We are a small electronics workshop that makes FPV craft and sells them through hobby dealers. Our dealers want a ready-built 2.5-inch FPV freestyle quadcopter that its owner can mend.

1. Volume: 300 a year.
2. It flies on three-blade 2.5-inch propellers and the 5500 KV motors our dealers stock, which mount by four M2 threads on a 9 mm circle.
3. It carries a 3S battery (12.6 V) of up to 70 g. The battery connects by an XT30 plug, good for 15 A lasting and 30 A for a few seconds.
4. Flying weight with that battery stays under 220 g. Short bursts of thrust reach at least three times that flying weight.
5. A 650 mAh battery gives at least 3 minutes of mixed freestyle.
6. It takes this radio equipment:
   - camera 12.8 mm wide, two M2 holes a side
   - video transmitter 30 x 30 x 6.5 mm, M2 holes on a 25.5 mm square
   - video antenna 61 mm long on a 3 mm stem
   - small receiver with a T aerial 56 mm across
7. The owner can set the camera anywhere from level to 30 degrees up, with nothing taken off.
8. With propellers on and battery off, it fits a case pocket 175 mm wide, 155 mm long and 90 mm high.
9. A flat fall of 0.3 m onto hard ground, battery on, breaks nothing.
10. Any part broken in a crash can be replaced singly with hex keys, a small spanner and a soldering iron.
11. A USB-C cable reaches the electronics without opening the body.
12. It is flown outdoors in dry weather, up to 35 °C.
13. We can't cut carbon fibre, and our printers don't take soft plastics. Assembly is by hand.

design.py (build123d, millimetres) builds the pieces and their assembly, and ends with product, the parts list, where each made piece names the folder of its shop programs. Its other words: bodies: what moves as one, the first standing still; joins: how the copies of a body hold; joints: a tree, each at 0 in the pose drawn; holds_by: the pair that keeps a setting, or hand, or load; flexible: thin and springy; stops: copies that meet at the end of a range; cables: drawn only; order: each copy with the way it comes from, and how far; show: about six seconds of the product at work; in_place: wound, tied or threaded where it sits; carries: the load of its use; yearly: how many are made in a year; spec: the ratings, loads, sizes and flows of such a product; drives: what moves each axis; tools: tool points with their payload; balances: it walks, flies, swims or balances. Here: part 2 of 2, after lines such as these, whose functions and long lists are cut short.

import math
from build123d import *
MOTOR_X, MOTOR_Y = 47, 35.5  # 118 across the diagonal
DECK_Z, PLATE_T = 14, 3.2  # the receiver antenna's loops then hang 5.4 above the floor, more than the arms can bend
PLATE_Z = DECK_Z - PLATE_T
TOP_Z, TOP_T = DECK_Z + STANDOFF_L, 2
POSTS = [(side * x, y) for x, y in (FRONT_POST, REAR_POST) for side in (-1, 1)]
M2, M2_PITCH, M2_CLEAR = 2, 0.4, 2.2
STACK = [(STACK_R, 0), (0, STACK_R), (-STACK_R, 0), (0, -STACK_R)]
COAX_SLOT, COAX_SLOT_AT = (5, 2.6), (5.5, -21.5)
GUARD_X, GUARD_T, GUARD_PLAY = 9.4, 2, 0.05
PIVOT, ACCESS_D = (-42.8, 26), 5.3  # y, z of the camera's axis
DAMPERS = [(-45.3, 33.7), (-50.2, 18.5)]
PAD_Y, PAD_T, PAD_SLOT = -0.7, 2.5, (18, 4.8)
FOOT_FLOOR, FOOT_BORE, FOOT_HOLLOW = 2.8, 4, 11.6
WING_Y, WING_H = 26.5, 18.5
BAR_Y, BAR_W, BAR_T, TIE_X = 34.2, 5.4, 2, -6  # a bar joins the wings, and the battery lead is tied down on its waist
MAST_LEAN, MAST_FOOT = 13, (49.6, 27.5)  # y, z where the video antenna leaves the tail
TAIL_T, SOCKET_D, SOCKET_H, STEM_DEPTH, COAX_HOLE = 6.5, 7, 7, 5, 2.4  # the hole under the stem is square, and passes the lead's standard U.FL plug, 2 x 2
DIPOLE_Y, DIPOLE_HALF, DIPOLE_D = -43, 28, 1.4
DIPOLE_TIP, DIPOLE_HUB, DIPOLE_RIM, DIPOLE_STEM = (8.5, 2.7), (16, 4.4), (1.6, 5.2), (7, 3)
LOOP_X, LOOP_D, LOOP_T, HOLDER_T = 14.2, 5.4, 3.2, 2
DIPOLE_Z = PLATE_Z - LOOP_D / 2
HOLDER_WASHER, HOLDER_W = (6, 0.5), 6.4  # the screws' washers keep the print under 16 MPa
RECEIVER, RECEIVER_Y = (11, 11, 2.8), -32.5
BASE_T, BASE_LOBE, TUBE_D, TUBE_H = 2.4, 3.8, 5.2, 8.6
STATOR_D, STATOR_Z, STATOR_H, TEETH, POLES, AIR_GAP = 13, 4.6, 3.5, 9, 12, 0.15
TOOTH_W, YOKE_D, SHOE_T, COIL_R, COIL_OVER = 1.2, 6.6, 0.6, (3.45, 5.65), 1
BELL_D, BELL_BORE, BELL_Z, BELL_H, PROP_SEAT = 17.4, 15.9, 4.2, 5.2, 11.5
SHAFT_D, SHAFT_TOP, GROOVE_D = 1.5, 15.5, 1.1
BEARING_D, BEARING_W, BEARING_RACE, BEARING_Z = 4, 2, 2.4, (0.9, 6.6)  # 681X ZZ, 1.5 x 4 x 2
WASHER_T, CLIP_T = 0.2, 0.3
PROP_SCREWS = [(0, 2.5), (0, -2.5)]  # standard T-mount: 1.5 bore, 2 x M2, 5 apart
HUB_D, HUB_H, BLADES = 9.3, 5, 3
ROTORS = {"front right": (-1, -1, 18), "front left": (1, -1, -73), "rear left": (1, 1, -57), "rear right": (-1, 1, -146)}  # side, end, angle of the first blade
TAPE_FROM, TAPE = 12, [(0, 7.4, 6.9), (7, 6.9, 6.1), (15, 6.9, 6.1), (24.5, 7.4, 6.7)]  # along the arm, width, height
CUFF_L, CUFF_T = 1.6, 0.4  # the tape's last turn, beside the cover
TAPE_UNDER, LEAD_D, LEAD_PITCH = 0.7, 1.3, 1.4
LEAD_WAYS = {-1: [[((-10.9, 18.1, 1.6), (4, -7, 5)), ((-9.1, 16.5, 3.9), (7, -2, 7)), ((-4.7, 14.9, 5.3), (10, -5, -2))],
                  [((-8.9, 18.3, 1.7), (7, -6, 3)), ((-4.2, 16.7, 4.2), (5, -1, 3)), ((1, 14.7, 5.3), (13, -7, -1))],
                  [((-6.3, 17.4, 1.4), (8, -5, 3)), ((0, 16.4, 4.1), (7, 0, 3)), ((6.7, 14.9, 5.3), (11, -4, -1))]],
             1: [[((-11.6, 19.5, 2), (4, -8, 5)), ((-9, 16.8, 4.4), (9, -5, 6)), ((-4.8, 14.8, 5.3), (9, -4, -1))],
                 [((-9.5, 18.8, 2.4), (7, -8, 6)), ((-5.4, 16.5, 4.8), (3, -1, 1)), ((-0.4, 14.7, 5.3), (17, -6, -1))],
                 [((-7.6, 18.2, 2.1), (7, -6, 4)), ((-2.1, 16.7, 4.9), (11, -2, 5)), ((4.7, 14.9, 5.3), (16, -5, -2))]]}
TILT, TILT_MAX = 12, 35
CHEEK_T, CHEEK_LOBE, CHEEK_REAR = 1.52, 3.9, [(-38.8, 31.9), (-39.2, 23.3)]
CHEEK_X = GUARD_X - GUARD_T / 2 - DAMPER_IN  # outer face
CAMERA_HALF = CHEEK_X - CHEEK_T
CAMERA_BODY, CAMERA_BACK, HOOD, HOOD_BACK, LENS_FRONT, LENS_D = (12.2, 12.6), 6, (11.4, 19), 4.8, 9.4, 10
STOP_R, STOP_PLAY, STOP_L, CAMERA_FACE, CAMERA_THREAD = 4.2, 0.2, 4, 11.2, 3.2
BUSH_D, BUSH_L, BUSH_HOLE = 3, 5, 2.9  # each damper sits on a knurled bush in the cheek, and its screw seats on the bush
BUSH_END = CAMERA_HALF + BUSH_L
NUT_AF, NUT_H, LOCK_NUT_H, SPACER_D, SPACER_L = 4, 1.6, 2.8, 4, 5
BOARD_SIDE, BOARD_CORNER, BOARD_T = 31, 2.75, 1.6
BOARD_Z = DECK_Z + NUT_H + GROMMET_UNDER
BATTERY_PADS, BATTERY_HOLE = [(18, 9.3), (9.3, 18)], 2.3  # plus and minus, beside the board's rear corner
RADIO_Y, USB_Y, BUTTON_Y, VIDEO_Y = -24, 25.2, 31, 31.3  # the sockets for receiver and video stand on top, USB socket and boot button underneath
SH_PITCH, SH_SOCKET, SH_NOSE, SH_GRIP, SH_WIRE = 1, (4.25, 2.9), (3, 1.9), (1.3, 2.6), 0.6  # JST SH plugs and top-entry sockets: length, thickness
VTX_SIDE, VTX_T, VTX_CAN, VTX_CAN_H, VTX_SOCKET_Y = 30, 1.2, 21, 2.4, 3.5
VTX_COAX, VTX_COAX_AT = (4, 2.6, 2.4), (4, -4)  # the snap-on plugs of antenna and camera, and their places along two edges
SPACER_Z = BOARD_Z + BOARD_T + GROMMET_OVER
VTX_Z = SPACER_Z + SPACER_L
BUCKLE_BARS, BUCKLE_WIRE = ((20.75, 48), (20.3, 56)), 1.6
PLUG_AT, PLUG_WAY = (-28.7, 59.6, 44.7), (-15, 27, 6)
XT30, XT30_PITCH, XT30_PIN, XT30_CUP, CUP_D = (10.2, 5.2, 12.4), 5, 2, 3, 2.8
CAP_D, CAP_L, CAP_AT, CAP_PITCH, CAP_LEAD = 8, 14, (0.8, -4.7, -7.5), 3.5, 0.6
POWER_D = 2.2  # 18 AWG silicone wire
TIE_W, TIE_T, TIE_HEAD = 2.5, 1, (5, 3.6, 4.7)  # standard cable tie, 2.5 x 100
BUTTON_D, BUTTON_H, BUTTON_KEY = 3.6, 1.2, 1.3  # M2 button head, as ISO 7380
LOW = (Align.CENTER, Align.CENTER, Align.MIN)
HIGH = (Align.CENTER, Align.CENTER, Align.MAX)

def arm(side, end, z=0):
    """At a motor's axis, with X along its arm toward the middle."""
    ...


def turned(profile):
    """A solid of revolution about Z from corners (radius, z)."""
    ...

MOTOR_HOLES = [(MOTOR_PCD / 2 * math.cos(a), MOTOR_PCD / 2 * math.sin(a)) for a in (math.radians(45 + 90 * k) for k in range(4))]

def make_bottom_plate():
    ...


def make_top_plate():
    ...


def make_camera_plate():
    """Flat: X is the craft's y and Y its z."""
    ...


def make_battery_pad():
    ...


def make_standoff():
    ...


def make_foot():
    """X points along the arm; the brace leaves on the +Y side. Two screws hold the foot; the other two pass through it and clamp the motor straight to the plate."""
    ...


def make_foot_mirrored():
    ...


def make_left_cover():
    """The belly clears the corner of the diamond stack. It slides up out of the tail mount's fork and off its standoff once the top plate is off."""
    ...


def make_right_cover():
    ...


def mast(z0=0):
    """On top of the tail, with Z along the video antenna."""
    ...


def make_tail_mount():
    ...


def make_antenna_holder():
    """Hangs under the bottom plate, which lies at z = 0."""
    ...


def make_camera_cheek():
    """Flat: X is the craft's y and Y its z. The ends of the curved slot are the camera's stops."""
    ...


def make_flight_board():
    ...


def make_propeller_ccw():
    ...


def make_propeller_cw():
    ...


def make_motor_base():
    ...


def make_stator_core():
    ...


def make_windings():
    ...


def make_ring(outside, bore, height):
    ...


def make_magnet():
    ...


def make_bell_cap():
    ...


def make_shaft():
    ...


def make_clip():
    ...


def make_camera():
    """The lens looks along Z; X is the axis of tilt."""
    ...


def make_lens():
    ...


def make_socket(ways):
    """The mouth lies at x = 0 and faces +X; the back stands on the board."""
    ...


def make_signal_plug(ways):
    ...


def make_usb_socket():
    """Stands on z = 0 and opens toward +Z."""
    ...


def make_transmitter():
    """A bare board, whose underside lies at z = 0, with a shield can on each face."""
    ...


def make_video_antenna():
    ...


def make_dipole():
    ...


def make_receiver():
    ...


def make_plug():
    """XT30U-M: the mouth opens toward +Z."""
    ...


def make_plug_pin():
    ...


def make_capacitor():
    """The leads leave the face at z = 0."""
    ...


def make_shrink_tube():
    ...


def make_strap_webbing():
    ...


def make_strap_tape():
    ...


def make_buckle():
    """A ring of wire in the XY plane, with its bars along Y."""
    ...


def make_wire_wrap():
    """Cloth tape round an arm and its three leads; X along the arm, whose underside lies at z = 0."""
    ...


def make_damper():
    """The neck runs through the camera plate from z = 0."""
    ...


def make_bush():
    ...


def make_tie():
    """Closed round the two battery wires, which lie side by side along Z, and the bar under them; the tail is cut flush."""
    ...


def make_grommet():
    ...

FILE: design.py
def make_screw(length):
    with BuildPart() as screw:
        with BuildSketch(Plane.XZ):
            with BuildLine():
                Polyline((0.9, BUTTON_H), (0, BUTTON_H), (0, -length), (M2 / 2 - 0.24, -length), (M2 / 2, 0.24 - length), (M2 / 2, 0), (BUTTON_D / 2, 0), (BUTTON_D / 2, 0.3))
                RadiusArc((BUTTON_D / 2, 0.3), (0.9, BUTTON_H), -1.6)
            make_face()
        revolve(axis=Axis.Z)
        with BuildSketch(Plane.XY.offset(BUTTON_H)):
            RegularPolygon(BUTTON_KEY / 2, 6, major_radius=False)
        extrude(amount=-0.9, mode=Mode.SUBTRACT)
    return screw.part


def make_washer_screw(length):
    """The captive washer bears on the work at z = 0."""
    with BuildPart() as screw:
        Cylinder(HOLDER_WASHER[0] / 2, HOLDER_WASHER[1], align=LOW)
        with Locations((0, 0, HOLDER_WASHER[1])):
            add(make_screw(length))
    return screw.part


def make_stop_screw():
    with BuildPart() as screw:
        Cylinder(M2 / 2, STOP_L, align=HIGH)
        chamfer(screw.edges().filter_by(GeomType.CIRCLE), 0.2)
        with BuildSketch():
            RegularPolygon(0.45, 6, major_radius=False)
        extrude(amount=-1.2, mode=Mode.SUBTRACT)
    return screw.part


def make_lock_nut():
    with BuildPart() as nut:
        with BuildSketch():
            RegularPolygon(NUT_AF / 2, 6, major_radius=False)
        extrude(amount=LOCK_NUT_H)
        collar = NUT_AF / 2 - 0.1
        add(turned([(M2 / 2, 0), (NUT_AF / 2, 0), (2.4, 0.3), (2.4, NUT_H), (collar, NUT_H + 0.3), (collar, LOCK_NUT_H - 0.3), (collar - 0.3, LOCK_NUT_H), (M2 / 2, LOCK_NUT_H)]), mode=Mode.INTERSECT)
    return nut.part


def make_nut():
    with BuildPart() as nut:
        with BuildSketch():
            RegularPolygon(NUT_AF / 2, 6, major_radius=False)
        extrude(amount=NUT_H)
        add(turned([(M2 / 2, 0), (NUT_AF / 2, 0), (2.4, 0.25), (2.4, NUT_H - 0.25), (NUT_AF / 2, NUT_H), (M2 / 2, NUT_H)]), mode=Mode.INTERSECT)
    return nut.part


# Places
DOWN = Rot(180, 0, 0)
MOTORS = [arm(side, end, DECK_Z) for side, end, _ in ROTORS.values()]
BELLS = [Location((side * MOTOR_X, end * MOTOR_Y, DECK_Z), angle) for side, end, angle in ROTORS.values()]
CAMERA = Location((0, *PIVOT), (90 - TILT, 0, 0))
BOARD = Location((0, 0, BOARD_Z), 45)
TRANSMITTER = Location((0, 0, VTX_Z), 45)
UPRIGHT = Location((0, 0, SH_SOCKET[0]), (0, -90, 0))  # a socket on its back, with its tails toward +X
VIDEO_SOCKET = Location((0, VIDEO_Y, BOARD_Z + BOARD_T), -90) * UPRIGHT
RADIO_SOCKET = Location((0, RADIO_Y, BOARD_Z + BOARD_T), 90) * UPRIGHT
VTX_SOCKET = TRANSMITTER * Pos(VTX_SIDE / 2, VTX_SOCKET_Y, VTX_T + SH_SOCKET[1] / 2)
KNOT = Plane.YZ.location * Pos(BAR_Y, DECK_Z + WING_H + POWER_D / 2, TIE_X)
PLUG = Plane(PLUG_AT, Vector(PLUG_WAY).cross(Vector(0, 0, 1)).cross(Vector(PLUG_WAY)), PLUG_WAY).location
BUCKLE = Plane(Vector((BUCKLE_BARS[0][0] + BUCKLE_BARS[1][0]) / 2, 0, (BUCKLE_BARS[0][1] + BUCKLE_BARS[1][1]) / 2), x_dir=(BUCKLE_BARS[1][0] - BUCKLE_BARS[0][0], 0, BUCKLE_BARS[1][1] - BUCKLE_BARS[0][1]),
               z_dir=(BUCKLE_BARS[0][1] - BUCKLE_BARS[1][1], 0, BUCKLE_BARS[1][0] - BUCKLE_BARS[0][0])).location


def sideways(side, x, y, z):
    """On one side of the craft, with Z pointing outward."""
    return Location((side * x, y, z), (0, side * 90, 0))


if __name__ == "__main__":
    screw = {length: make_screw(length) for length in (4, 5, 6, 7, 8, 20)}
    guard, cheek, standoff, damper, grommet, lock_nut, wrap = make_camera_plate(), make_camera_cheek(), make_standoff(), make_damper(), make_grommet(), make_lock_nut(), make_wire_wrap()
    foot, foot_mirrored, ccw, cw, pin = make_foot(), make_foot_mirrored(), make_propeller_ccw(), make_propeller_cw(), make_plug_pin()
    base, core, windings, magnet, cap, shaft, clip = make_motor_base(), make_stator_core(), make_windings(), make_magnet(), make_bell_cap(), make_shaft(), make_clip()
    outer_ring, inner_ring = make_ring(BEARING_D, BEARING_RACE + 0.1, BEARING_W), make_ring(BEARING_RACE, SHAFT_D, BEARING_W)
    nut, bush, stop_screw, washer_screw, video_plug = make_nut(), make_bush(), make_stop_screw(), make_washer_screw(10), make_signal_plug(6)
    rotor_ring, washer, spacer = make_ring(BELL_D, BELL_BORE, BELL_H), make_ring(BEARING_RACE, SHAFT_D, WASHER_T), make_ring(SPACER_D, M2_CLEAR, SPACER_L)
    assembly = Compound(children=[
        Pos(0, 0, PLATE_Z) * make_bottom_plate(),  # Bottom plate-1
        Pos(0, 0, TOP_Z) * make_top_plate(),  # Top plate-1
        *[Plane.YZ.offset(side * GUARD_X - GUARD_T / 2).location * guard for side in (-1, 1)],  # Camera plate
        *[Pos(x, y, DECK_Z) * standoff for x, y in POSTS],  # Standoff
        Pos(0, PAD_Y, TOP_Z + TOP_T) * make_battery_pad(),  # Battery pad-1
        *[place * Pos(0, 0, -DECK_Z) * foot for place in MOTORS[1::2]],  # Foot
        *[place * Pos(0, 0, -DECK_Z) * foot_mirrored for place in MOTORS[::2]],  # Mirrored foot
        Pos(0, 0, DECK_Z) * make_left_cover(),  # Left cover-1
        Pos(0, 0, DECK_Z) * make_right_cover(),  # Right cover-1
        Pos(0, 0, DECK_Z) * make_tail_mount(),  # Tail mount-1
        Pos(0, 0, PLATE_Z) * make_antenna_holder(),  # Antenna holder-1
        *[Plane.YZ.offset(side * (CHEEK_X - CHEEK_T / 2) - CHEEK_T / 2).location * cheek for side in (-1, 1)],  # Camera cheek
        *[place * Pos(0, 0, PROP_SEAT) * ccw for place in BELLS[1::2]],  # Propeller CCW
        *[place * Pos(0, 0, PROP_SEAT) * cw for place in BELLS[::2]],  # Propeller CW
        BOARD * make_flight_board(),  # Flight board-1
        *[place * base for place in MOTORS],  # Motor base
        *[place * core for place in MOTORS],  # Stator core
        *[place * windings for place in MOTORS],  # Motor windings
        *[place * Pos(0, 0, z) * outer_ring for place in MOTORS for z in BEARING_Z],  # Bearing outer ring
        *[place * Pos(0, 0, z) * inner_ring for place in BELLS for z in BEARING_Z],  # Bearing inner ring
        *[place * cap for place in BELLS],  # Bell cap
        *[place * Pos(0, 0, BELL_Z) * rotor_ring for place in BELLS],  # Rotor ring
        *[place * Rot(0, 0, k * 360 / POLES) * magnet for place in BELLS for k in range(POLES)],  # Rotor magnet
        *[place * shaft for place in BELLS],  # Motor shaft
        *[place * Pos(0, 0, BEARING_Z[0] - WASHER_T) * washer for place in BELLS],  # Shaft washer
        *[place * Pos(0, 0, BEARING_Z[0] - WASHER_T - CLIP_T) * clip for place in BELLS],  # Shaft clip
        *[place * Pos(0, 0, -PLATE_T) * wrap for place in MOTORS],  # Wire wrap
        CAMERA * make_camera(),  # Camera-1
        CAMERA * make_lens(),  # Lens-1
        *[sideways(side, GUARD_X - GUARD_T / 2, y, z) * damper for side in (-1, 1) for y, z in DAMPERS],  # Damper
        *[sideways(side, CAMERA_HALF, y, z) * bush for side in (-1, 1) for y, z in DAMPERS],  # Damper bush
        TRANSMITTER * make_transmitter(),  # Video transmitter-1
        VIDEO_SOCKET * make_socket(6),  # Video socket-1
        RADIO_SOCKET * make_socket(4),  # Signal socket-1
        Pos(0, USB_Y, BOARD_Z) * DOWN * make_usb_socket(),  # USB socket-1
        *[place * video_plug for place in (VIDEO_SOCKET, VTX_SOCKET)],  # Video plug
        RADIO_SOCKET * make_signal_plug(4),  # Receiver plug-1
        mast() * make_video_antenna(),  # Video antenna-1
        Pos(0, RECEIVER_Y, DECK_Z) * make_receiver(),  # Receiver-1
        Pos(0, DIPOLE_Y, DIPOLE_Z) * make_dipole(),  # Receiver antenna-1
        *[Pos(x, y, BOARD_Z) * grommet for x, y in STACK],  # Grommet
        PLUG * make_plug(),  # Battery plug-1
        *[PLUG * Pos(side * XT30_PITCH / 2, 0, 0) * pin for side in (1, -1)],  # Plug pin
        PLUG * Pos(CAP_AT) * make_capacitor(),  # Capacitor-1
        PLUG * make_shrink_tube(),  # Shrink tube-1
        KNOT * make_tie(),  # Lead tie-1
        make_strap_webbing(),  # Strap webbing-1
        make_strap_tape(),  # Strap tape-1
        BUCKLE * make_buckle(),  # Strap buckle-1
        *[place * Pos(x, y, -PLATE_T) * DOWN * screw[5] for k, place in enumerate(MOTORS) for x, y in MOTOR_HOLES[k % 2::2]],  # Motor screw
        *[place * Pos(x, y, -PLATE_T - FOOT_FLOOR) * DOWN * screw[8] for k, place in enumerate(MOTORS, 1) for x, y in MOTOR_HOLES[k % 2::2]],  # Foot screw
        *[place * Pos(x, y, PROP_SEAT + HUB_H) * screw[7] for place in BELLS for x, y in PROP_SCREWS],  # Propeller screw
        *[Pos(x, y, TOP_Z + TOP_T) * screw[6] for x, y in POSTS],  # Frame screw
        *[Pos(x, y, PLATE_Z) * DOWN * screw[8] for x, y in POSTS[2:]],  # Tail screw
        *[Pos(x, y, PLATE_Z - HOLDER_T) * DOWN * washer_screw for x, y in POSTS[:2]],  # Holder screw
        *[sideways(side, BUSH_END, y, z) * screw[4] for side in (-1, 1) for y, z in DAMPERS],  # Damper screw
        *[sideways(side, CHEEK_X, *PIVOT) * screw[4] for side in (-1, 1)],  # Pivot screw
        *[CAMERA * sideways(side, CHEEK_X, 0, -STOP_R) * stop_screw for side in (-1, 1)],  # Stop screw
        *[Pos(x, y, PLATE_Z) * DOWN * screw[20] for x, y in STACK],  # Stack screw
        *[Pos(x, y, DECK_Z) * nut for x, y in STACK],  # Plate nut
        *[Pos(x, y, SPACER_Z) * spacer for x, y in STACK],  # Stack spacer
        *[Pos(x, y, VTX_Z + VTX_T) * lock_nut for x, y in STACK],  # Stack nut
    ])


def copies(name, first, last=None):
    return [f"{name}-{k}" for k in range(first, (last or first) + 1)]


def thread(start, end, male=False):
    return {"male": male, "d": M2, "pitch": M2_PITCH, "from": list(start), "to": list(end)}


def button_screw(length):
    return {"bought": f"button head socket screw M2 x {length}, class 10.9, 1.3 hex key, nylon locking patch", "material": "steel", "finish": "blackened steel", "threads": [thread((0, 0, 0), (0, 0, -length), True)]}


def propeller(hand):
    return {"bought": f"three-blade propeller 2.5 x 2 inch, {hand}, balanced, T-mount: bore 1.5, two M2 holes 5 apart", "material": "PC", "finish": "#e8862e translucent plastic", "grams": 0.9}


def motor_part(material, finish, grams, **more):
    return {"bought": "brushless outrunner motor 1303.5, 5500 KV, 9N12P, 12.6 V 10 A, shaft 1.5", "material": material, "finish": finish, "grams": grams, **more}


def stator(k):
    return [f"Motor base-{k}", f"Stator core-{k}", f"Motor windings-{k}", *copies("Bearing outer ring", 2 * k - 1, 2 * k)]


def bell(k):
    return [f"Bell cap-{k}", f"Rotor ring-{k}", f"Motor shaft-{k}", f"Shaft washer-{k}", f"Shaft clip-{k}", *copies("Bearing inner ring", 2 * k - 1, 2 * k), *copies("Rotor magnet", POLES * (k - 1) + 1, POLES * k)]


def station(place, point, way, body="frame"):
    """A point of a cable and its direction, both given at a place."""
    at = (place * Pos(point)).position
    return [body, [round(c, 2) for c in at], [round(c, 3) for c in ((place * Pos(Vector(point) + Vector(way).normalized())).position - at)]]


def cable(d, finish, *through):
    return {"d": d, "finish": finish, "through": list(through)}


def motor_lead(side, end, k):
    """From the windings along the arm, through the cover's arch and up onto its land; k is -1 for the land beside the stack screw."""
    def craft(along, out, z):
        return side * (out - along) / math.sqrt(2), end * (out + along) / math.sqrt(2), z

    motor, t = arm(side, end, DECK_Z), -k * side * end * LEAD_PITCH
    return cable(LEAD_D, "black rubber", station(motor, (COIL_R[1] - 0.6, t, STATOR_Z - 1.5), (1, 0, -0.2)), *[station(motor, (TAPE_FROM + x, t, 0.7), (1, 0, 0)) for x in (0, TAPE[-1][0] - CUFF_L)],
                 *[station(Pos(0, 0, DECK_Z), craft(*point), craft(*way)) for point, way in LEAD_WAYS[end][k + 1]])


def battery_wire(finish, side, outside, inside):
    """From the plug in through the window over the wing, under the tie, and in a slack bow down into the board; side is 1 for plus."""
    pin, pad = side * XT30_PITCH / 2, BATTERY_PADS[side < 0]
    return cable(POWER_D, finish, station(PLUG, (pin, 0.2, -XT30_CUP), (0, 0, -1)), station(PLUG, (pin, 0.2, CAP_AT[2] - CAP_L), (0, 0, -1)), *[station(CRAFT, *point) for point in outside],
                 *[station(KNOT, (side * POWER_D / 2, 0, end * TIE_W / 2), (0, 0, 1)) for end in (-1, 1)], *[station(CRAFT, *point) for point in inside], station(BOARD, (*pad, BOARD_T), UNDER))


def video_wire(k, colour):
    """From the board's plug forward as a flat band, round the plus wire and into the transmitter's plug."""
    y, band = (k - 2.5) * SH_PITCH, Plane((6.3, 25.1, 27.6), (7, 5, 0), (5, -7, -5)).location
    return cable(SH_WIRE, f"{colour} rubber", station(VIDEO_SOCKET, (SH_GRIP[0], y, 0), (1, 0, 0)), station(band, (0.8 * y, 0, 0), (0, 0, 1)), station(VTX_SOCKET, (SH_GRIP[0], -y, 0), (-1, 0, 0)))


def receiver_wire(k, colour):
    """From the board's plug in an arch, forward and down to the receiver."""
    y, bend = (k - 1.5) * SH_PITCH, 3.6 * SH_WIRE
    drop = BOARD_Z + BOARD_T + SH_SOCKET[0] - DECK_Z - RECEIVER[2]
    return cable(SH_WIRE, f"{colour} rubber", station(RADIO_SOCKET, (SH_GRIP[0], y, 0), (1, 0, 0)), station(RADIO_SOCKET, (SH_GRIP[0] + bend, y, bend), (0, 0, 1)),
                 station(RADIO_SOCKET, (SH_GRIP[0], y, 2 * bend), (-1, 0, 0)), station(RADIO_SOCKET, (-drop, y, 2 * bend), (-1, 0, 0)))


def camera_coax(side):
    """One of the two strands of micro coax, with slack for the tilt."""
    rise = side * 0.6
    return cable(1.1, "black rubber", station(CAMERA, (0, rise, -CAMERA_BACK), (0, 0, -1), "camera"), station(CRAFT, (3.6, -29, 23.3 + rise), (0.7, 1, 0.1)), station(CRAFT, (8.6, -21, 26.6 + rise), (0.4, 1, 0.5)),
                 station(TRANSMITTER, (VTX_COAX_AT[1], -VTX_SIDE / 2, VTX_T + VTX_COAX[2] / 2 + rise), (0.5, 1, 0)))


def put(*names, way=(0, 0, 1), travel=30):
    return {"put": list(names), "from": [round(c, 4) for c in Vector(way).normalized()], "travel": travel}


CRAFT = Location()
UNDER = (0, 0, -1)
PROPELLERS = ["Propeller CW-1", "Propeller CCW-1", "Propeller CW-2", "Propeller CCW-2"]
FEET = ["Mirrored foot-1", "Foot-1", "Mirrored foot-2", "Foot-2"]
LAMINATE = {"material": "FR4", "finish": "#2b2a2c plastic"}
PRINTED = {"material": "PETG", "finish": "#c81e32 plastic"}
STRAP_UNIT = "hook-and-loop battery strap 15 x 170 with steel buckle"
CAMERA_UNIT = "HD FPV camera module of the video transmitter, 12.8 wide, two M2 holes a side, 118 degree lens"
PLUG_UNIT = "XT30U-M battery plug, 15 A, 30 A peak"

product = {
    "name": "2.5-inch FPV freestyle quadcopter",
    "yearly": 300,
    "pieces": {
        "Bottom plate": {"folder": "bottom_plate", **LAMINATE},
        "Top plate": {"folder": "top_plate", **LAMINATE},
        "Camera plate": {"folder": "camera_plate", **LAMINATE},
        "Standoff": {"folder": "standoff", "material": "aluminium 6061-T6", "finish": "black anodised"},
        "Battery pad": {"folder": "battery_pad", "material": "rubber", "finish": "#4a4444 rubber"},
        "Foot": {"folder": "foot", **PRINTED},
        "Mirrored foot": {"folder": "foot_mirrored", **PRINTED},
        "Left cover": {"folder": "left_cover", **PRINTED},
        "Right cover": {"folder": "right_cover", **PRINTED},
        "Tail mount": {"folder": "tail_mount", **PRINTED},
        "Antenna holder": {"folder": "antenna_holder", **PRINTED},
        "Camera cheek": {"folder": "camera_cheek", "material": "aluminium 5052-H32", "finish": "red anodised"},
        "Flight board": {"folder": "flight_board", "material": "FR4", "finish": "black"},
        "Propeller CCW": propeller("CCW"),
        "Propeller CW": propeller("CW"),
        "Motor base": motor_part("aluminium 7075", "#6e1a22 paint", 0.6, threads=[thread((x, y, 0), (x, y, BASE_T)) for x, y in MOTOR_HOLES]),
        "Stator core": motor_part("silicon steel", "dark grey paint", 1.4),
        "Motor windings": motor_part("copper", "copper", 1.1),
        "Bearing outer ring": motor_part("bearing steel", "steel", 0.09),
        "Bearing inner ring": motor_part("bearing steel", "steel", 0.04),
        "Bell cap": motor_part("aluminium 7075", "#55504e anodised", 0.5, threads=[thread((x, y, PROP_SEAT), (x, y, BELL_Z + BELL_H)) for x, y in PROP_SCREWS]),
        "Rotor ring": motor_part("steel", "#7d8388 paint", 1.2),
        "Rotor magnet": motor_part("neodymium N52H", "nickel", 0.09),
        "Motor shaft": motor_part("stainless steel", "steel", 0.2),
        "Shaft washer": motor_part("brass", "brass", 0.005),
        "Shaft clip": motor_part("spring steel", "blackened steel", 0.01),
        "Wire wrap": {"bought": "self-adhesive cloth harness tape, 19 wide", "material": "fabric", "finish": "black fabric", "grams": 0.2},
        "Camera": {"bought": CAMERA_UNIT, "material": "PC", "finish": "#4d535a plastic", "grams": 2.7,
                   "threads": [thread((side * CAMERA_HALF, 0, z), (side * (CAMERA_HALF - CAMERA_THREAD), 0, z)) for side in (-1, 1) for z in (0, -STOP_R)]},
        "Lens": {"bought": CAMERA_UNIT, "material": "glass", "finish": "#8d9ba6 glass", "grams": 0.4},
        "Damper": {"bought": "silicone camera damper, bore 3, for a 4.2 hole in a 2 mm plate", "material": "silicone", "finish": "#d8323c rubber", "grams": 0.06},
        "Damper bush": {"bought": "knurled brass threaded bush M2 x 5, outside 3", "material": "brass", "finish": "brass", "threads": [thread((0, 0, 0), (0, 0, BUSH_L))]},
        "Video transmitter": {"bought": "digital video transmitter 5.8 GHz, 3.7 to 13.2 V, 5 W, with over-temperature cut-back, 30 x 30 x 6.5, holes 25.5", "material": "FR4", "finish": "dark grey paint", "grams": 5.1},
        "Video socket": {"bought": "JST SH socket BM06B, top entry, 6 ways, 1 A", "material": "PA6", "finish": "#e8e2d0 plastic", "grams": 0.1},
        "Signal socket": {"bought": "JST SH socket BM04B, top entry, 4 ways, 1 A", "material": "PA6", "finish": "#e8e2d0 plastic", "grams": 0.07},
        "USB socket": {"bought": "USB Type-C socket GT-USB-7051, upright, 16 pins, 5.5 high", "material": "stainless steel", "finish": "nickel", "grams": 0.4},
        "Video plug": {"bought": "JST SH plug SHR-06V, 6 ways, 1 A", "material": "PA6", "finish": "white plastic", "grams": 0.07},
        "Receiver plug": {"bought": "JST SH plug SHR-04V, 4 ways, 1 A", "material": "PA6", "finish": "white plastic", "grams": 0.05},
        "Video antenna": {"bought": "video antenna 5.8 GHz with U.FL lead", "material": "PC", "finish": "#3c4048 plastic", "grams": 3},
        "Receiver": {"bought": "radio receiver 2.4 GHz, 5 V 0.5 W, in shrink tube", "material": "FR4", "finish": "black plastic", "grams": 0.7},
        "Receiver antenna": {"bought": "T dipole antenna 2.4 GHz with U.FL lead", "material": "TPE", "finish": "black plastic", "grams": 1},
        "Lead tie": {"bought": "nylon cable tie, 2.5 wide, closed round a flat bundle", "material": "PA6", "finish": "black plastic"},
        "Grommet": {"bought": "silicone flight board grommet M2, for a 3 hole", "material": "silicone", "finish": "red rubber", "grams": 0.06},
        "Battery plug": {"bought": PLUG_UNIT, "material": "PA6", "finish": "#e2b233 plastic", "grams": 0.4},
        "Plug pin": {"bought": PLUG_UNIT, "material": "brass", "finish": "gold", "grams": 0.3},
        "Capacitor": {"bought": "electrolytic capacitor 470 uF 25 V, low ESR, 8 x 14", "material": "aluminium", "finish": "#b9c8c6 plastic", "grams": 1},
        "Shrink tube": {"bought": "clear heat-shrink tube 12 mm, 2:1", "material": "PE", "finish": "clear", "grams": 0.2, "flexible": True},
        "Strap webbing": {"bought": STRAP_UNIT, "material": "fabric", "finish": "#ff8a4a fabric", "grams": 1.2},
        "Strap tape": {"bought": STRAP_UNIT, "material": "fabric", "finish": "black fabric", "grams": 1},
        "Strap buckle": {"bought": STRAP_UNIT, "material": "stainless steel", "finish": "chrome", "grams": 0.7},
        "Motor screw": button_screw(5),
        "Foot screw": button_screw(8),  # set lightly, 0.03 N m and 13 MPa on the print; its patch keeps it
        "Propeller screw": button_screw(7),
        "Frame screw": button_screw(6),
        "Tail screw": button_screw(8),
        "Holder screw": {"bought": "button head socket screw M2 x 10 with captive washer 6 x 0.5, class 10.9, 1.3 hex key, nylon locking patch", "material": "steel", "finish": "blackened steel",
                         "threads": [thread((0, 0, 0), (0, 0, HOLDER_WASHER[1] - 10), True)]},
        "Damper screw": button_screw(4),
        "Pivot screw": button_screw(4),
        "Stop screw": {"bought": "socket set screw M2 x 4, flat point, 0.9 hex key, nylon locking patch", "material": "steel", "finish": "blackened steel", "threads": [thread((0, 0, 0), (0, 0, -STOP_L), True)]},
        "Stack screw": button_screw(20),
        "Plate nut": {"bought": "ISO4032 M2"},
        "Stack spacer": {"bought": "round spacer M2 x 5, bore 2.2, outside 4, nylon", "material": "PA6", "finish": "black plastic"},
        "Stack nut": {"bought": "nylon insert lock nut M2, 4 across flats", "material": "steel", "finish": "zinc steel", "threads": [thread((0, 0, 0), (0, 0, LOCK_NUT_H))]},  # set to squeeze the grommets lightly
    },
    "bodies": {
        "frame": ["Bottom plate-1"],
        "camera": ["Camera-1", "Lens-1", *copies("Pivot screw", 1, 2), *copies("Stop screw", 1, 2)],
        **{f"{name} rotor": [*bell(k), PROPELLERS[k - 1], *copies("Propeller screw", 2 * k - 1, 2 * k)] for k, name in enumerate(ROTORS, 1)},
    },
    "joins": [
        *[[cover, f"Standoff-{k}", "press"] for k, cover in enumerate(("Right cover-1", "Left cover-1", "Tail mount-1", "Tail mount-1"), 1)],  # pushed on by hand over the crush ribs
        *[[f"Damper bush-{k}", f"Camera cheek-{(k + 1) // 2}", "press"] for k in range(1, 5)],
        *[[socket, "Flight board-1", "solder"] for socket in ("Video socket-1", "Signal socket-1", "USB socket-1")],
        ["Video plug-1", "Video socket-1", "press"],  # these three plugs hold by friction and pull out by hand
        ["Video plug-2", "Video transmitter-1", "press"],
        ["Receiver plug-1", "Signal socket-1", "press"],
        ["Battery pad-1", "Top plate-1", "glue"],
        ["Receiver-1", "Bottom plate-1", "glue"],  # with double-sided tape, which peels off
        ["Video antenna-1", "Tail mount-1", "press"],  # crush ribs grip the stem, and it pulls out by hand
        ["Receiver antenna-1", "Antenna holder-1", "snap"],
        ["Lead tie-1", "Tail mount-1", "tie"],
        *[[wrap, "Bottom plate-1", "tie"] for wrap in copies("Wire wrap", 1, 4)],  # adhesive tape, wound round arm and leads
        ["Strap webbing-1", "Top plate-1", "tie"],  # it only loops under the plate, and is closed on itself round the pack
        ["Lens-1", "Camera-1", "glue"],  # it comes fitted in the camera
        ["Shrink tube-1", "Battery plug-1", "press"],  # it is shrunk on with hot air
        *[["Capacitor-1", pin, "solder"] for pin in copies("Plug pin", 1, 2)],
    ],
    "joints": [
        *[{"name": name, "type": "hinge", "on": "frame", "moves": f"{name} rotor", "at": [side * MOTOR_X, end * MOTOR_Y, DECK_Z + STATOR_Z], "axis": [0, 0, -side * end]} for name, (side, end, _) in ROTORS.items()],
        {"name": "camera tilt", "type": "hinge", "on": "frame", "moves": "camera", "at": [0, *PIVOT], "axis": [-1, 0, 0], "range": [-TILT, TILT_MAX - TILT], "holds_by": ["Camera-1", "Camera cheek-1"]},  # the pivot screws clamp it; a key reaches them through the camera plates
    ],
    "stops": [{"joint": "camera tilt", "at": angle, "between": ["Stop screw-1", "Camera cheek-1"]} for angle in (-TILT, TILT_MAX - TILT)],
    # Direct drive: 1.74 mN m an ampere, 5 A rated and 10 A peak. A rotor hovers at 18000 rpm and 2.5 A, and gives about 210 g of thrust at 37000 rpm and 9 A.
    "drives": [{"joint": name, "by": [f"Stator core-{k}", f"Rotor ring-{k}"], "rated": 0.009, "peak": 0.017, "speed": 222000, "brake": False} for k, name in enumerate(ROTORS, 1)],
    "tools": [{"on": "Battery pad-1", "at": [0, PAD_Y, TOP_Z + TOP_T + PAD_T], "payload_kg": 0.07}],
    "balances": True,

    # VBAT: 3S lithium polymer pack, 12.6 V, by the XT30 plug and two 18 AWG wires to the flight board; the capacitor lies across the plug. It carries about 4.5 A in a hover.
    #   The processor reads a shunt in the return, and holds the throttle to the plug's ratings: 30 A for 5 s, 15 A lasting.
    #   The rated 5 A in all four motors, at two thirds throttle, take 14 A from the pack; any two may take their 10 A peak together.
    # +9V: step-down converter on the board, 1 A, shuts off on a short, for the video transmitter; the processor switches it off when the craft has lain disarmed for a minute.
    # +5V: step-down converter on the board, 1 A, current limited, for the receiver and the 3.3 V regulator. The converter and, on the bench, USB each feed it through a diode, so USB never reaches VBAT.
    # +3V3: regulator on the board, 0.5 A, for the processor, gyro, barometer, current amplifier and the four motor controllers.
    # Motors: each has a gate driver on VBAT with 200 ns of dead time, three half bridges of 5.6 milliohm N channel MOSFETs and three 24 AWG leads, 10 A peak.
    #   The bridges lose 1.1 W in all at the rated 5 A, and each controller cuts back when it is hot. Back-EMF stands in for an encoder, and shorting the phases for a brake.
    # Video transmitter: +9V, 0.55 A, and a serial port by the 6-way harness; it feeds the camera by the coaxial bundle.
    # Receiver: +5V, 0.1 A, and a serial port by the 4-way harness. There is no stop button: disarming or a lost link stops the motors, and the plug isolates them.
    # USB: a TVS array at the socket guards both data lines
    # The processor and the motor controllers take their first firmware at the board's test pads, and later ones by USB
    "cables": [
        *[motor_lead(side, end, k) for side, end, _ in ROTORS.values() for k in (-1, 0, 1)],
        battery_wire("#d22020 rubber", 1, [((-13.5, 36.2, 37.6), (4, -2, -9))], [((3.3, 31.4, 33.9), (7, -9, -1)), ((5.3, 21.5, 29), (-1, -6, -8))]),
        battery_wire("black rubber", -1, [((-13.4, 34.2, 34.7), (9, -5, -4))], [((2.1, 26.3, 34.5), (0, -12, 1)), ((-4.2, 18.5, 28.8), (-5, 1, -9))]),
        *[video_wire(k, colour) for k, colour in enumerate(("red", "black", "white", "grey", "brown"))],
        *[receiver_wire(k, colour) for k, colour in enumerate(("black", "red", "white", "yellow"))],
        *[camera_coax(side) for side in (-1, 1)],
        cable(1.1, "black rubber", *[station(mast(), (0, 0, -depth), (0, 0, -1)) for depth in (STEM_DEPTH, TAIL_T)], station(CRAFT, (-3.7, 40.2, 14.9), (-1, -2, 0)), station(CRAFT, (-7.1, 29.5, 21), (-1, -7, 6)),
              station(CRAFT, (-9.4, 21.3, 26.4), (-1, -4, 2)), station(TRANSMITTER, (VTX_COAX_AT[0], VTX_SIDE / 2, VTX_T + VTX_COAX[2] / 2), (0, -1, 0))),
        cable(1.1, "black rubber", station(CRAFT, (0, DIPOLE_Y + DIPOLE_STEM[0], DIPOLE_Z), (0, 1, 0)), station(CRAFT, (-4.5, -25, DIPOLE_Z), (-0.3, 1, 0)), station(CRAFT, (-COAX_SLOT_AT[0], -21.1, 12), (0, 0, 1)),
              station(CRAFT, (-5, -25, DECK_Z + 1.8), (0.2, -1, 0)), station(CRAFT, (-4.6, RECEIVER_Y + RECEIVER[1] / 2, DECK_Z + 1.8), (0.2, -1, 0))),
    ],
    "order": [
        {"put": ["Bottom plate-1"]},
        put(*copies("Stack screw", 1, 4), way=UNDER),
        put(*copies("Plate nut", 1, 4)),
        *[step for k in range(1, 5) for step in (put(*stator(k), *bell(k)), put(*copies("Motor screw", 2 * k - 1, 2 * k), way=UNDER), put(FEET[k - 1], way=UNDER), put(*copies("Foot screw", 2 * k - 1, 2 * k), way=UNDER))],
        {"group": "battery lead", "steps": [{"put": ["Battery plug-1", *copies("Plug pin", 1, 2)]}, put("Capacitor-1", way=-Plane(PLUG).y_dir), {"put": ["Shrink tube-1"], "in_place": "threaded"}]},
        {"group": "flight board", "steps": [{"put": ["Flight board-1"]}, put("Video socket-1", "Signal socket-1", travel=10), put("USB socket-1", way=UNDER, travel=10),
                                            put("@battery lead"), put(*copies("Grommet", 1, 4), travel=10)]},  # the lead's two wires are soldered in while both faces of the board lie open
        put("@flight board"),  # the motor leads are laid on their lands and soldered from above, and taped afterwards
        {"put": copies("Wire wrap", 1, 4), "in_place": "wound"},
        put("Receiver-1"),
        put(*copies("Stack spacer", 1, 4)),
        put("Video transmitter-1"),
        put(*copies("Stack nut", 1, 4)),
        *[put(name, way=Plane(place).x_dir, travel=8) for name, place in (("Video plug-1", VIDEO_SOCKET), ("Video plug-2", VTX_SOCKET), ("Receiver plug-1", RADIO_SOCKET))],
        put(*copies("Standoff", 1, 4)),
        put("Antenna holder-1", way=UNDER),
        put(*copies("Holder screw", 1, 2), *copies("Tail screw", 1, 2), way=UNDER),
        put("Receiver antenna-1", way=UNDER),
        *[{"group": f"camera side {k}", "steps": [{"put": [f"Camera cheek-{k}"]}, put(*copies("Damper bush", 2 * k - 1, 2 * k), way=(side, 0, 0), travel=10),
                                                  {"group": f"guard {k}", "steps": [{"put": [f"Camera plate-{k}"]}, put(*copies("Damper", 2 * k - 1, 2 * k), way=(side, 0, 0), travel=10)]},
                                                  put(f"@guard {k}", way=(side, 0, 0), travel=10), put(*copies("Damper screw", 2 * k - 1, 2 * k), way=(side, 0, 0), travel=10)]} for k, side in ((1, -1), (2, 1))],
        {"group": "camera cage", "steps": [{"put": ["Camera-1", "Lens-1"]},
                                           *[put(name, way=(side, 0, 0)) for k, side in ((1, -1), (2, 1)) for name in (f"Stop screw-{k}", f"@camera side {k}", f"Pivot screw-{k}")]]},
        put("@camera cage", travel=40),
        put("Left cover-1", "Right cover-1"),
        put("Tail mount-1"),
        put("Video antenna-1", way=(0, math.tan(math.radians(MAST_LEAN)), 1)),
        {"put": ["Lead tie-1"], "in_place": "tied"},
        put("Top plate-1"),
        put(*copies("Frame screw", 1, 4)),
        put("Battery pad-1"),
        {"put": ["Strap webbing-1", "Strap tape-1", "Strap buckle-1"], "in_place": "threaded"},
        put(*PROPELLERS),
        put(*copies("Propeller screw", 1, 8)),
    ],
    "show": [
        {"move": {"camera tilt": -TILT}, "seconds": 0.5},
        {"move": {"camera tilt": TILT_MAX - TILT}, "seconds": 1},
        {"move": {name: 360 for name in ROTORS}, "seconds": 1.5},
        {"move": {name: 3600 for name in ROTORS}, "seconds": 3, "steady": True},
    ],
    "carries": [{"on": ["Battery pad-1"], "newtons": 3.5}],  # a 70 g pack at 5 g
    "spec": {"grams": 125, "volts": 12.6, "mates": [["Flight board-1", "holes 25.5"], ["Motor base-1", "PCD 9"]]},
}
